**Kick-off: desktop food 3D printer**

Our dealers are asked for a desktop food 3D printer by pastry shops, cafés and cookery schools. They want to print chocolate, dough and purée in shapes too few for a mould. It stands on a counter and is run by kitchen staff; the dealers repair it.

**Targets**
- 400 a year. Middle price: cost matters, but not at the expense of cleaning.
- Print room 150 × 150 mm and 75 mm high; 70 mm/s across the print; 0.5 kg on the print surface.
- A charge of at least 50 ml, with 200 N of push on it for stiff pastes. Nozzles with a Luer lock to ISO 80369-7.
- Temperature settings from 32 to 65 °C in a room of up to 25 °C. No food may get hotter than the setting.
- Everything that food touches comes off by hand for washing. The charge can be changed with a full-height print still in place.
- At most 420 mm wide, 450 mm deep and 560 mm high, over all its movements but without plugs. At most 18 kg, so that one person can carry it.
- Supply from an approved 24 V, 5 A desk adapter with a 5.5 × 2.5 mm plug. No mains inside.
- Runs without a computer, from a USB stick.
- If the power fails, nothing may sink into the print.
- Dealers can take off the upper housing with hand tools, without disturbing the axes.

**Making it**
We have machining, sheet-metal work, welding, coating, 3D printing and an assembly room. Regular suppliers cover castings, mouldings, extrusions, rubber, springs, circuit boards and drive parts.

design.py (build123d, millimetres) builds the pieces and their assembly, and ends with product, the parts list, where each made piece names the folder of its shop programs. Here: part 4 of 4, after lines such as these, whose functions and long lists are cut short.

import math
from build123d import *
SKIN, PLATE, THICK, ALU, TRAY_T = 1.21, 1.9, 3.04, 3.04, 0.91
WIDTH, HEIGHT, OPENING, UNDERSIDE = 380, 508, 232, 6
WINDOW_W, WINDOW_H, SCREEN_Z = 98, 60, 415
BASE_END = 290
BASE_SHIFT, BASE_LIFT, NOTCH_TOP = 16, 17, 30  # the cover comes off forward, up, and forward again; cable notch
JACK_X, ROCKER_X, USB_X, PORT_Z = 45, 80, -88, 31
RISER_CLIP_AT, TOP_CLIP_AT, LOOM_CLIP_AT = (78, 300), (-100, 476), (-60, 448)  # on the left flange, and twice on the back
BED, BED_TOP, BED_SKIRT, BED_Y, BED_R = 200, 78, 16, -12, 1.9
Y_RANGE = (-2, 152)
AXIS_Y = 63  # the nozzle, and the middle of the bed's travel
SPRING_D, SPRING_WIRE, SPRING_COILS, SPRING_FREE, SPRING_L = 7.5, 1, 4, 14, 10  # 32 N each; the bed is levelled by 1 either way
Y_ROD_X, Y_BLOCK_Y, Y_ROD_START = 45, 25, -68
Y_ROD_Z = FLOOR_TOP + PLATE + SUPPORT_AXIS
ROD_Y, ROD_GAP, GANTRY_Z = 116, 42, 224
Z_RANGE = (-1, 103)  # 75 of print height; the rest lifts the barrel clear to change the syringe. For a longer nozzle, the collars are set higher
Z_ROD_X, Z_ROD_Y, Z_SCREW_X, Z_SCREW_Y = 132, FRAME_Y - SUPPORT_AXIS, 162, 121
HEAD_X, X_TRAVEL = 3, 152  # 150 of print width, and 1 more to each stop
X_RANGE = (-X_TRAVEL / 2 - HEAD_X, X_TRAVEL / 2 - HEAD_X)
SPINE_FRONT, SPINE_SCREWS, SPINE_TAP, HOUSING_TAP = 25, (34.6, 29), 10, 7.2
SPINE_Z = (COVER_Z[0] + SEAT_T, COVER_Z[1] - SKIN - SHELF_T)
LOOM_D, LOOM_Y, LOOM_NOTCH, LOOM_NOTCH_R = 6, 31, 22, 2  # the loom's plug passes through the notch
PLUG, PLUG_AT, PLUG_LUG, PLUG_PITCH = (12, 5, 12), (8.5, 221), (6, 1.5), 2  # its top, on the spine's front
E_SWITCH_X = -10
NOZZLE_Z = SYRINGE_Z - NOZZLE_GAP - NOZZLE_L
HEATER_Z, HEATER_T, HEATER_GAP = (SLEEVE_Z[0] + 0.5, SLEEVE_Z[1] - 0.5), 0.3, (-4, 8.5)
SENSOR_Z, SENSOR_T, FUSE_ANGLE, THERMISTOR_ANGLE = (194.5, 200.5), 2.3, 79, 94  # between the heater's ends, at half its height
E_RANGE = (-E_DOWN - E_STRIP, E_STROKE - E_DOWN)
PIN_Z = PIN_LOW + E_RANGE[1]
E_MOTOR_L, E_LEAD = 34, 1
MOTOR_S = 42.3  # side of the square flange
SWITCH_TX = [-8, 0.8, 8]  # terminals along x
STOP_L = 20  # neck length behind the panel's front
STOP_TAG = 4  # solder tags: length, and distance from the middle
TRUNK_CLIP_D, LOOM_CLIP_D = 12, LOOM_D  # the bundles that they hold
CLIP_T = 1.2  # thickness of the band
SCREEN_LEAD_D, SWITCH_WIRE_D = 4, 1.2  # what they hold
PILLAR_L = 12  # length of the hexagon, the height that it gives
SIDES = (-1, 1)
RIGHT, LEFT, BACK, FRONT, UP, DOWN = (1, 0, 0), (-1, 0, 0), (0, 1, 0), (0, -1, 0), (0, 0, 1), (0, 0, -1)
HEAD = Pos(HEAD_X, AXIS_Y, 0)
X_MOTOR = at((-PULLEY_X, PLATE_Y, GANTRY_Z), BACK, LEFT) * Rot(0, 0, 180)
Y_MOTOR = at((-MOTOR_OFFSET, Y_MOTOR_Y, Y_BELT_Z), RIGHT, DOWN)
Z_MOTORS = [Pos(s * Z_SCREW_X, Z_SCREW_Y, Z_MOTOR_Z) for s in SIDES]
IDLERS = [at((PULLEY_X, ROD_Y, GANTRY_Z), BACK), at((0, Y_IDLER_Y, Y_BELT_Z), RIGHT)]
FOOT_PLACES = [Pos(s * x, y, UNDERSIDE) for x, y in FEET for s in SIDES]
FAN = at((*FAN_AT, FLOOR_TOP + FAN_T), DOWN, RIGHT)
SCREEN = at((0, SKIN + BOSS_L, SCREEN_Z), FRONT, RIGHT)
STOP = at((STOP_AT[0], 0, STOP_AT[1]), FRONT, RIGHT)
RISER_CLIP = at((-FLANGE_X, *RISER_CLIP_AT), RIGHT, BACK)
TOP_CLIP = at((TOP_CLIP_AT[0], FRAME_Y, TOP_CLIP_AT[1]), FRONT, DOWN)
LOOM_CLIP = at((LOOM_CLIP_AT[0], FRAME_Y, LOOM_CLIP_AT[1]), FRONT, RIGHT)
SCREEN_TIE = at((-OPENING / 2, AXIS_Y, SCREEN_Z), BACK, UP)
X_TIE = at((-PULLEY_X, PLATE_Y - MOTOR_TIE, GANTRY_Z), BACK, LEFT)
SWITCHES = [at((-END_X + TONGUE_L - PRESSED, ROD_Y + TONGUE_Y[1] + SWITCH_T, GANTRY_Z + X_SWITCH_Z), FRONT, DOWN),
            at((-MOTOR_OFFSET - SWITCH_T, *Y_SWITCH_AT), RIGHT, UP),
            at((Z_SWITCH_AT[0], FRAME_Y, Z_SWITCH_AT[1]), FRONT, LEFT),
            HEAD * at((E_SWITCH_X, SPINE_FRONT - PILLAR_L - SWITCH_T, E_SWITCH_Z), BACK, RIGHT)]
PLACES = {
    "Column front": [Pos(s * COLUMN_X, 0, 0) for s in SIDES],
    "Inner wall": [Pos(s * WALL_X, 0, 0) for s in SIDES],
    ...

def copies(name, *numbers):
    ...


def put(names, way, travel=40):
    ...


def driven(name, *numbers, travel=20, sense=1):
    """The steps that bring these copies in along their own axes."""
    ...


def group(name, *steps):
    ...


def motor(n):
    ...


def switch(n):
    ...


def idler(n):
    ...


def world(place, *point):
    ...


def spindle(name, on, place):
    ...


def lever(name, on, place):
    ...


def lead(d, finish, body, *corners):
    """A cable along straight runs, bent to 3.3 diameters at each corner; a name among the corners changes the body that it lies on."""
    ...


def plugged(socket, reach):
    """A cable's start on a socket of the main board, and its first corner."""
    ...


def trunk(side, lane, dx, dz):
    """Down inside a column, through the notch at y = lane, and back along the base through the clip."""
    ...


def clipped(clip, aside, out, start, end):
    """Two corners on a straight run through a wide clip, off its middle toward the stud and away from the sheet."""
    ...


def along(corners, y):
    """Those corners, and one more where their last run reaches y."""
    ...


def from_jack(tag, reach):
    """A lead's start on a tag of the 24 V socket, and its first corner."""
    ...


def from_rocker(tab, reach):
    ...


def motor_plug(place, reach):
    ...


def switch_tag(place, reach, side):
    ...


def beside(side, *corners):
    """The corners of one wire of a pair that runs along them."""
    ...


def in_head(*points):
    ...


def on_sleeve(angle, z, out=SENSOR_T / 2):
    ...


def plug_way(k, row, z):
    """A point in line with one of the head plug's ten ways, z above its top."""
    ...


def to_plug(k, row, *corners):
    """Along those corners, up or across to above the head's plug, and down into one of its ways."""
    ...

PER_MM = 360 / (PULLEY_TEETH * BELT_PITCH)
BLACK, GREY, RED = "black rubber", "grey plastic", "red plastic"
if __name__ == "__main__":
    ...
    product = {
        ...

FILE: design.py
        "joints": [
            {"name": "y", "type": "slide", "on": "frame", "moves": "bed", "at": [Y_ROD_X, BED_Y, Y_ROD_Z], "axis": BACK, "range": Y_RANGE},
            {"name": "z", "type": "slide", "on": "frame", "moves": "gantry", "at": [Z_ROD_X, Z_ROD_Y, GANTRY_Z], "axis": UP, "range": Z_RANGE},
            {"name": "x", "type": "slide", "on": "gantry", "moves": "head", "at": [HEAD_X, ROD_Y, GANTRY_Z], "axis": RIGHT, "range": X_RANGE},
            {"name": "e", "type": "slide", "on": "head", "moves": "plunger", "at": [HEAD_X, AXIS_Y, PIN_Z], "axis": DOWN, "range": E_RANGE},
            spindle("x motor", "gantry", X_MOTOR),
            spindle("y motor", "frame", Y_MOTOR),
            spindle("left z screw", "frame", Z_MOTORS[0]),
            spindle("right z screw", "frame", Z_MOTORS[1]),
            spindle("e rotor", "head", HEAD * Pos(0, 0, SPINE_Z[1])),
            spindle("x idler", "gantry", IDLERS[0]),
            spindle("y idler", "frame", IDLERS[1]),
            *[lever(f"{axis} home", on, place) for axis, on, place in zip("xyze", ("gantry", "frame", "frame", "head"), SWITCHES)],
        ],
        "stops": [
            {"joint": "y", "at": Y_RANGE[0], "between": ["Bed bush-1", "Rod support-1"]},
            {"joint": "y", "at": Y_RANGE[1], "between": ["Bed bush-2", "Rod support-3"]},
            {"joint": "z", "at": Z_RANGE[0], "between": ["Gantry end-1", "Collar-1"]},
            {"joint": "z", "at": Z_RANGE[1], "between": ["Gantry end-1", "Rod support-7"]},
            {"joint": "x", "at": X_RANGE[0], "between": ["Bush housing-1", "Gantry end-1"]},
            {"joint": "x", "at": X_RANGE[1], "between": ["Bush housing-1", "Gantry end-2"]},
            *[{"joint": "e", "at": end, "between": ["Guide pin-1", "Mast-1"]} for end in E_RANGE],
        ],
        "springs": [{"copy": spring, "from": ["bed", world(place, 0, 0, 0)], "to": ["bed", world(place, 0, 0, SPRING_L)]} for spring, place in zip(copies("Bed spring"), PLACES["Bed spring"])],
        "couples": [
            {"follows": "x motor", "drive": "x", "ratio": -PER_MM, "between": ["Pulley-1", "X belt grip-1"], "belt": "X belt-1"},
            {"follows": "y motor", "drive": "y", "ratio": PER_MM, "between": ["Pulley-2", "Y belt grip-1"], "belt": "Y belt-1"},
            {"follows": "x idler", "drive": "x motor", "between": ["Idler wheel-1", "Pulley-1"], "belt": "X belt-1"},
            {"follows": "y idler", "drive": "y motor", "between": ["Idler wheel-2", "Pulley-2"], "belt": "Y belt-1"},
            {"follows": "left z screw", "drive": "z", "ratio": -180, "between": ["Z screw-1", "Z nut-1"], "unit": True},
            {"follows": "right z screw", "drive": "z", "ratio": -180, "between": ["Z screw-2", "Z nut-2"], "unit": True},
            {"follows": "e rotor", "drive": "e", "ratio": 360 / E_LEAD, "between": ["Plunger rotor-1", "Plunger screw-1"], "unit": True},
        ],
        "followers": [{"joint": f"{axis} home", "between": [f"Switch lever-{n}", striker], "toward": -1}
                      for n, (axis, striker) in enumerate(zip("xyze", ("X belt grip-1", "Y carriage-1", "Gantry end-1", "Pusher-1")), 1)],
        # Rated: the belts' working pull, and the screws' thrust at half the motor's rated holding torque (e: 0.14 N m, 25% in the greased nut).
        # z names its left motor only; both motors run in step, and its figures are those of the pair
        "drives": [
            {"joint": "x", "by": ["Motor stator-1", "Motor shaft-1"], "rated": 26, "peak": 41, "speed": 70},
            {"joint": "y", "by": ["Motor stator-2", "Motor shaft-2"], "rated": 26, "peak": 41, "speed": 70},
            {"joint": "z", "by": ["Motor stator-3", "Motor shaft-3"], "rated": 300, "peak": 400, "speed": 10},
            {"joint": "e", "by": ["Plunger motor-1", "Plunger rotor-1"], "rated": 220, "peak": 300, "speed": 5},
        ],
        "tools": [{"on": "Nozzle-1", "at": [HEAD_X, AXIS_Y, NOZZLE_Z], "payload_kg": 0.075}, {"on": "Bed tray-1", "at": [0, BED_Y, BED_TOP], "payload_kg": 0.5}],
        "carries": [{"on": ["Bed tray-1"], "newtons": 5}],
        # 24 V, 5 A from a sealed, approved desk adapter, which is left out: no mains enters the machine, and it needs no earth.
        #   From the socket through the power switch, by a pair of 1 mm2, to J1 and a 5 A fuse: fan (0.05 A) and, through relay K1, five drivers (0.35 A each from the rail) and heater (1.25 A). The controller reads K1's output; once it has dropped, drivers and heater are held off until a new start on the screen.
        # 5 V, 1 A from U2: screen (0.26 A), USB stick (0.5 A) and, through the stop button, K1's coil (0.08 A). 3.3 V, 0.1 A from U3: controller, drivers' logic, switches, thermistor.
        # Drivers DRV8825, set to 1.2 A a phase, the plunger's to 1.1 A, so that its motor doesn't overheat the barrel (crest values; 2.2 A at most), through XH plugs of 3 A and wires of 0.25 mm2:
        #   A1 plunger, with heater (Q1, held off in reset, through the thermal fuse), thermistor and plunger switch, by the head loom from J2;
        #   A2 X motor, with the X switch, from J3; A3 left Z from J4; A4 right Z from J5; A5 Y from J6.
        # Z switch J7 and Y switch J8 (XH, 2 ways), fan J9 (XH, 3 ways, the middle one free), USB J10 (XA, 4 ways), screen with stop button J11 (XA, 6 ways): no lead fits a socket of another voltage.
        # There are no brakes or encoders: the screws lock themselves.
        "cables": [
            # the head loom
            lead(LOOM_D, BLACK, "frame", *plugged("head", 32), (-177, 57, 240), *clipped(RISER_CLIP, 3, 0, -20, 25), *clipped(TOP_CLIP, 0, -3, -70, LOOM_CLIP_AT[0] - TOP_CLIP_AT[0]),
                 world(LOOM_CLIP, 0, -17, CLIP_T + LOOM_CLIP_D / 2), (-92, 137, 406), (-62, 135, 361), (-36, 134, 334), (-35, 134, 290), "gantry", (-42, 134, 240), (-48, 134, 186),
                 "head", (-32, 130, 152), (-8, 112, 152), *in_head((0, LOOM_Y, 168), (0, LOOM_Y, SPINE_Z[0]))),
            *[lead(1.2, GREY, "head", *in_head(*[(k, LOOM_Y + 0.7 * row, SPINE_Z[0] + z) for z in (0, 7)], *[plug_way(k, row, -PLUG[2] - z) for z in (3.5, 0)])) for k in range(-2, 3) for row in SIDES],
            # in the head: from the plug through the fuse and the heater and back; thermistor; motor; switch
            lead(1.2, RED, "head", *to_plug(1, -1, *[on_sleeve(FUSE_ANGLE + 7, SENSOR_Z[1])] * 2)),
            lead(1.2, RED, "head", *in_head(on_sleeve(FUSE_ANGLE - 7.5, SENSOR_Z[0] + 3), on_sleeve(FUSE_ANGLE - 17, SENSOR_Z[0] + 3, 0.9))),
            lead(1.2, RED, "head", *to_plug(1, 1, on_sleeve(THERMISTOR_ANGLE + 10, HEATER_Z[1] - 1, 0.9), (0.2, 23.5, 211), (0.2, 23.5))),
            *[lead(0.8, GREY, "head", *to_plug(0, s, *[on_sleeve(THERMISTOR_ANGLE - 1.3 * s, SENSOR_Z[1])] * 2)) for s in SIDES],
            *[lead(1.2, GREY, "head", *in_head((PLUG_AT[0] + k * PLUG_PITCH, 20 + 0.6 * row, SPINE_Z[1] - E_MOTOR_L), plug_way(k, row, 0))) for k in (-1, 2) for row in SIDES],
            *[lead(1.2, GREY, "head", *to_plug(-2, -row, (E_SWITCH_X + tag, SPINE_FRONT - PILLAR_L - 1.6, PLUG_AT[1] + 4), (E_SWITCH_X + tag, 22.5 - row))) for tag, row in zip(SWITCH_TX, SIDES)],
            # X motor and switch, in a loop above the gantry; the switch's wires are tied to the motor
            lead(3.5, BLACK, "frame", *plugged("x", 22), (-154, 80, 168), *clipped(RISER_CLIP, -2.8, 2.4, -112, 85), (-142, 63.4, 385), "gantry", *motor_plug(X_MOTOR, 40)),
            *[lead(SWITCH_WIRE_D, GREY, "frame", *[(x, y, z + 5 + k) for x, y, z in plugged("x", 25 + k)], (-151 + k, 84, 172), *clipped(RISER_CLIP, 0.75 * k, 4.5, -108, 90 + k), (-143 + k, 68, 390 + k),
                   "gantry", (-143 + k, 68, 297), *[world(X_TIE, 1 - k, (MOTOR_S + SWITCH_WIRE_D) / 2, y) for y in (-7, 4)], (-140 + k, 93, 257), (-117, lane - 10, 257),
                   (-116.5, lane, 244), (-116.5, lane, end))
              for k, lane, end in ((0, 126.7, 238.2), (2, 124.4, 229.2))],
            # Z and Y motors and switches
            lead(3.5, BLACK, "frame", *plugged("left z", 27), (-150, 94, 90), (-162, 72, 60), *motor_plug(Z_MOTORS[0], 16)),
            lead(3.5, BLACK, "frame", *plugged("right z", 44), *along(trunk(-1, 107, 2, -2.5), 226), *along(trunk(1, 107, -2, -2.5), 226)[:0:-1], (133, 72, 17.4), *motor_plug(Z_MOTORS[1], 16)),
            lead(3.5, BLACK, "frame", *plugged("y", 44), *along(trunk(-1, 111, 3.2, 2), 195), *motor_plug(Y_MOTOR, 22)),
            *[lead(1.2, GREY, "frame", *beside(s, *plugged("y limit", 44), *along(trunk(-1, 119, 0, 4.4), 205), (-75, 232, 14), (-35, 232, 14)), *switch_tag(SWITCHES[1], 20, s)) for s in SIDES],
            # the Z switch's wires rise through the clip, and cross above the gantry's travel
            *[lead(1.2, GREY, "frame", *beside(s, *plugged("z limit", 14), (-178, 95, 198)), *clipped(RISER_CLIP, 0.8 + 0.7 * s, -4.6, -20, 60 - s),
                   (-179, 118, 384 - s), *switch_tag(SWITCHES[2], 22, -s)) for s in SIDES],
            # screen, USB, fan
            lead(SCREEN_LEAD_D, GREY, "frame", *plugged("screen", 30), (-179.5, 36, 228), *clipped(RISER_CLIP, -2.6, -2.6, -25, 25), *clipped(TOP_CLIP, 2.5, 2.5, -70, 27),
                 *[world(SCREEN_TIE, 0, SCREEN_LEAD_D / 2, y) for y in (20, -25)], (-80, 11.3, SCREEN_Z), world(SCREEN, -49, 0, -5.1)),
            # the stop button's two wires leave the screen's lead
            *[lead(1, GREY, "frame", (-70 + 2 * s, 12.4, SCREEN_Z - 1.6), *[world(STOP, s * STOP_TAG, 0, -STOP_L - STOP_TAG - h) for h in (8, 0)]) for s in SIDES],
            lead(3.5, BLACK, "frame", *plugged("usb", 44), *along(trunk(-1, 123, -3.2, 2), 215), (USB_X, 245, PORT_Z), (USB_X, BASE_END - PLATE - 24, PORT_Z)),
            *[lead(1.2, colour, "frame", *beside(s, *plugged("fan", 28), (-143, 88, 50)), *[world(FAN, 0.6 * s, y, 0.6) for y in (-43, -32)]) for s, colour in zip(SIDES, (RED, BLACK))],
            # 24 V: socket to switch, switch to board, board to socket
            lead(2, RED, "frame", *from_jack(0, 9), *from_rocker(0, 7.5)[::-1]),
            *[lead(2, colour, "frame", *beside(s, *plugged("power", 44), *along(trunk(-1, 115, -2 + 0.6 * s, -2.5), 231)), (end[0][0], 231 + 0.45 * s, 12.6 + 0.45 * s), *end[::-1])
              for s, colour, end in ((-1, RED, from_rocker(1, 22)), (1, BLACK, from_jack(1, 24)))],
        ],
        "order": [
            put("Floor", UP),
            *driven("Foot nut"), *driven("Clip stud", 1, 2, sense=-1),
            *[put([f"Foot-{n}", f"Foot washer-{n}"], DOWN, 15) for n in range(1, len(FOOT_PLACES) + 1)], *driven("Foot screw"),
            put(["Jack body", "Jack metal"], BACK), put("Jack nut", FRONT), put(["Rocker housing", "Rocker"], BACK), put("USB socket", FRONT), *driven("USB screw"),
            put(["Fan frame", "Fan rotor", "Fan leads"], UP), *driven("Fan screw"), *driven("Fan nut"),
            put(copies("Trunk clip", 1, 2), UP), *driven("Clip nut", 1, 2),
            *[step for n in (1, 2) for step in (group(f"cross {n}", put(f"Cross bracket-{n}", UP), *driven("Base nut", *range(8 * n - 7, 8 * n + 1))), put(f"@cross {n}", UP, 50))],
            group("y idler", put("Y idler bracket", UP), *driven("Idler mount nut"), put(idler(2), UP), put(copies("Idler spacer", 2, 3), UP), *driven("Y idler screw", travel=45), *driven("Idler nut", 2)),
            put("@y idler", UP), *driven("Idler mount washer"), *driven("Idler mount screw"),
            group("y drive", put("Y motor bracket", UP), *driven("Y mount nut"), put(motor(2), LEFT), *driven("Y motor screw"), put("Pulley-2", RIGHT), *driven("Pulley screw", 3, 4),
                  put(switch(2), LEFT), *driven("Y switch screw"), *driven("Y switch nut")),
            put("@y drive", UP, 60), *driven("Y mount screw"),
            # The rods line up the bushes and the supports before these are screwed tight.
            group("y slide", put("Y carriage", UP), put(copies("Bed post"), UP), *driven("Post screw"), put(copies("Bed bush"), DOWN), put(copies("Guide rod", 1, 2), FRONT, 300), *driven("Carriage screw"),
                  put(copies("Rod support", 1, 2), FRONT), put(copies("Rod support", 3, 4), BACK, 60), put("Y belt grip", DOWN)),
            put("@y slide", UP, 60), *driven("Dowel", 1, 2), *driven("Y support screw"), *driven("Support set screw", 1, 2, 3, 4),
            {"put": ["Y belt-1"], "in_place": "threaded"}, {"put": ["Y belt clamp-1"], "path": [[0, 0, -4], [0, 80, 0], [20, 0, 0], [0, 0, 60]]}, *driven("Y grip screw"),
            group("frame", put("Frame", UP), put(copies("Slot strip"), FRONT),
                  put(copies("Board standoff"), LEFT, 15), *driven("Portal nut"), *driven("Frame nut"), *driven("Clip stud", 3, 4, 5, sense=-1),
                  *[step for n, s in enumerate(SIDES, 1) for step in (
                      group(f"z drive {n}", put(f"Z motor bracket-{n}", UP), put(motor(n + 2), DOWN), *driven("Z motor screw", *range(4 * n - 3, 4 * n + 1)), put(f"Coupling-{n}", UP)),
                      {"put": [f"@z drive {n}"], "path": [[0, -25, 0], [-s * 20, 0, 0], [0, -120, 0]]})], *driven("Dowel", 6, 7, 8, 9), *driven("Z mount screw"),
                  put("Trunk clip-3", RIGHT), put(["Trunk clip-4", "Loom clip"], FRONT), *driven("Clip nut", 3, 4, 5),
                  {"put": ["Main board-1"], "path": [[1, 0, 0], [0, -4, 0], [60, 0, 0]]}, *driven("Board screw", travel=60),
                  put(copies("Rod support", 5, 6), UP), *driven("Dowel", 3, 4), *driven("Z support screw", 1, 2, 3, 4)),
            put("@frame", UP, 90), *driven("Frame screw"),
            put(copies("Guide rod", 3, 4), UP), *driven("Support set screw", 5, 6), put(copies("Collar", 1, 2), UP, 200), *driven("Collar set screw"),
            *[group(f"housing {n}", put(f"Bush housing-{n}", UP), *driven("Ball bush", n, travel=55), *driven("Circlip", n)) for n in (1, 2)],
            *[group(f"end {n}", put(f"Gantry end-{n}", UP), *driven("Ball bush", n + 2, travel=60), *driven("Circlip", n + 2), put(f"Z nut-{n}", DOWN), *driven("Z nut screw", *range(4 * n - 3, 4 * n + 1))) for n in (1, 2)],
            group("x drive", put("X motor plate", UP), put(motor(1), FRONT), *driven("X motor screw"), put("Pulley-1", BACK), *driven("Pulley screw", 1, 2)),
            group("x idler", put("X idler plate", UP), put("Idler spacer-1", BACK), put(idler(1), BACK), *driven("X idler screw", travel=35), *driven("Idler nut", 1)),
            group("gantry", put("@end 1", UP), put(switch(1), BACK), *driven("Switch screw", 1, 2), put(copies("Guide rod", 5, 6), RIGHT), *driven("Rod set screw", 1, 2),
                  put("@housing 1", RIGHT, 180), put("@housing 2", RIGHT, 180), put("@end 2", RIGHT, 60), put("@x drive", FRONT), put("@x idler", FRONT), *driven("Plate screw"),
                  {"put": ["Motor tie-1"], "in_place": "tied"}),
            # The right end slides on the X rods until the Z rods have set the gantry's width.
            put("@gantry", UP, 330), *driven("Rod set screw", 3, 4, travel=30), put(copies("Z screw", 1, 2), UP, 200),
            put(copies("Rod support", 7, 8), UP), *driven("Dowel", 5), *driven("Z support screw", 5, 6, 7, 8), *driven("Support set screw", 7, 8), put(switch(3), FRONT, 10), *driven("Z switch screw"),
            group("base shell", put("Base cover", UP), put("Base side-1", LEFT), put("Base side-2", RIGHT)),
            {"put": ["@base shell"], "path": [[0, -BASE_SHIFT, 0], [0, 0, BASE_LIFT], [0, -400, 0]]}, *driven("Base screw"),
            group("bed plate", put("Bed plate", UP), put(copies("Magnet"), UP)),
            put(copies("Bed spring"), UP), put("@bed plate", UP), *driven("Bed screw"), put("Bed tray", UP),
            group("heater", put("Heat sleeve", UP), {"put": ["Heater film-1"], "in_place": "wound"}, put(["Thermal fuse", "Thermistor"], BACK, 10)),
            group("plunger drive", put("Motor shelf", UP), put(["Plunger motor", "Plunger rotor", "Plunger screw"], DOWN, 120), *driven("Plunger motor screw"),
                  put("Slider", UP), put("Mast", UP, 110), put("Guide pin", FRONT), put("Mast cap", UP), *driven("Mast screw")),
            group("charge", put("Syringe", UP), put("Nozzle", DOWN), put("Piston", UP)),
            group("jacketed barrel", put("Barrel jacket", UP), put("Barrel", UP, 100), *driven("Jacket screw")),
            group("head cover", put("Head cover", UP), put("Head lid", UP), put("Hot sign", FRONT)),
            group("head", put("Barrel seat", UP), put("Sleeve ring", UP), put("@heater", UP), *driven("Sleeve screw"), put("Head spine", UP), *driven("Shelf screw", 1, 2),
                  put("Head plug", FRONT), *driven("Plug screw"), *driven("Switch pillar", travel=5), put(switch(4), FRONT), *driven("Switch screw", 3, 4),
                  put("@plunger drive", UP, 90), *driven("Shelf screw", 3, 4), put("Pusher", DOWN), put("@charge", DOWN, 60), put("@jacketed barrel", DOWN, 110)),
            put("@head", FRONT, 80), *driven("Housing screw", travel=30), put("X belt grip", BACK), {"put": ["X belt-1"], "in_place": "threaded"}, put("X belt keeper", BACK), *driven("X grip screw"),
            # The loom is plugged in and clamped before the head's cover goes on.
            {"put": ["Loom clamp-1"], "path": [[0, 3, 0], [0, 0, -20]]}, *driven("Loom screw"), put("@head cover", UP, 200), *driven("Lid screw"),
            group("portal", put("Beam cover", UP), put(copies("Screen boss"), BACK), put("Column front-1", LEFT), put("Column front-2", RIGHT), put("Inner wall-1", LEFT, 80), put("Inner wall-2", RIGHT, 80),
                  put("Left wall", LEFT), put("Right wall", RIGHT), put("Screen gasket", BACK), put(["Screen panel", "Screen board"], BACK), *driven("Screen screw"),
                  put("Stop button", FRONT), put("Stop nut", BACK)),
            {"put": ["@portal"], "path": [[0, 1, 0], [0, 0, 520]]}, *driven("Portal screw"),  # the plugs of screen and stop button are reached from under the beam
            {"put": ["Screen tie-1"], "in_place": "tied"},  # it hangs open in its holes as the portal goes down
        ],
        "show": [
            {"move": {"z": 30}, "seconds": 0.6},
            {"move": {"y": 25, "x": -50, "z": 0}, "seconds": 0.8},
            {"move": {"y": 125, "e": 12}, "seconds": 1},
            {"move": {"x": 45, "e": 24}, "seconds": 1},
            {"move": {"y": 25, "e": 36}, "seconds": 1},
            {"move": {"x": -50, "e": 48}, "seconds": 1},
            {"move": {"x": 0, "y": 0, "z": 68}, "seconds": 1.2},
        ],
        "spec": {"size": [WIDTH, BASE_END - BED_Y + BED / 2, HEIGHT], "grams": 15000, "volts": 24, "watts": 120, "hot": {"Heater film-1": 65},
                 "loads": [{"joint": "e", "newtons": 200}]},
    }
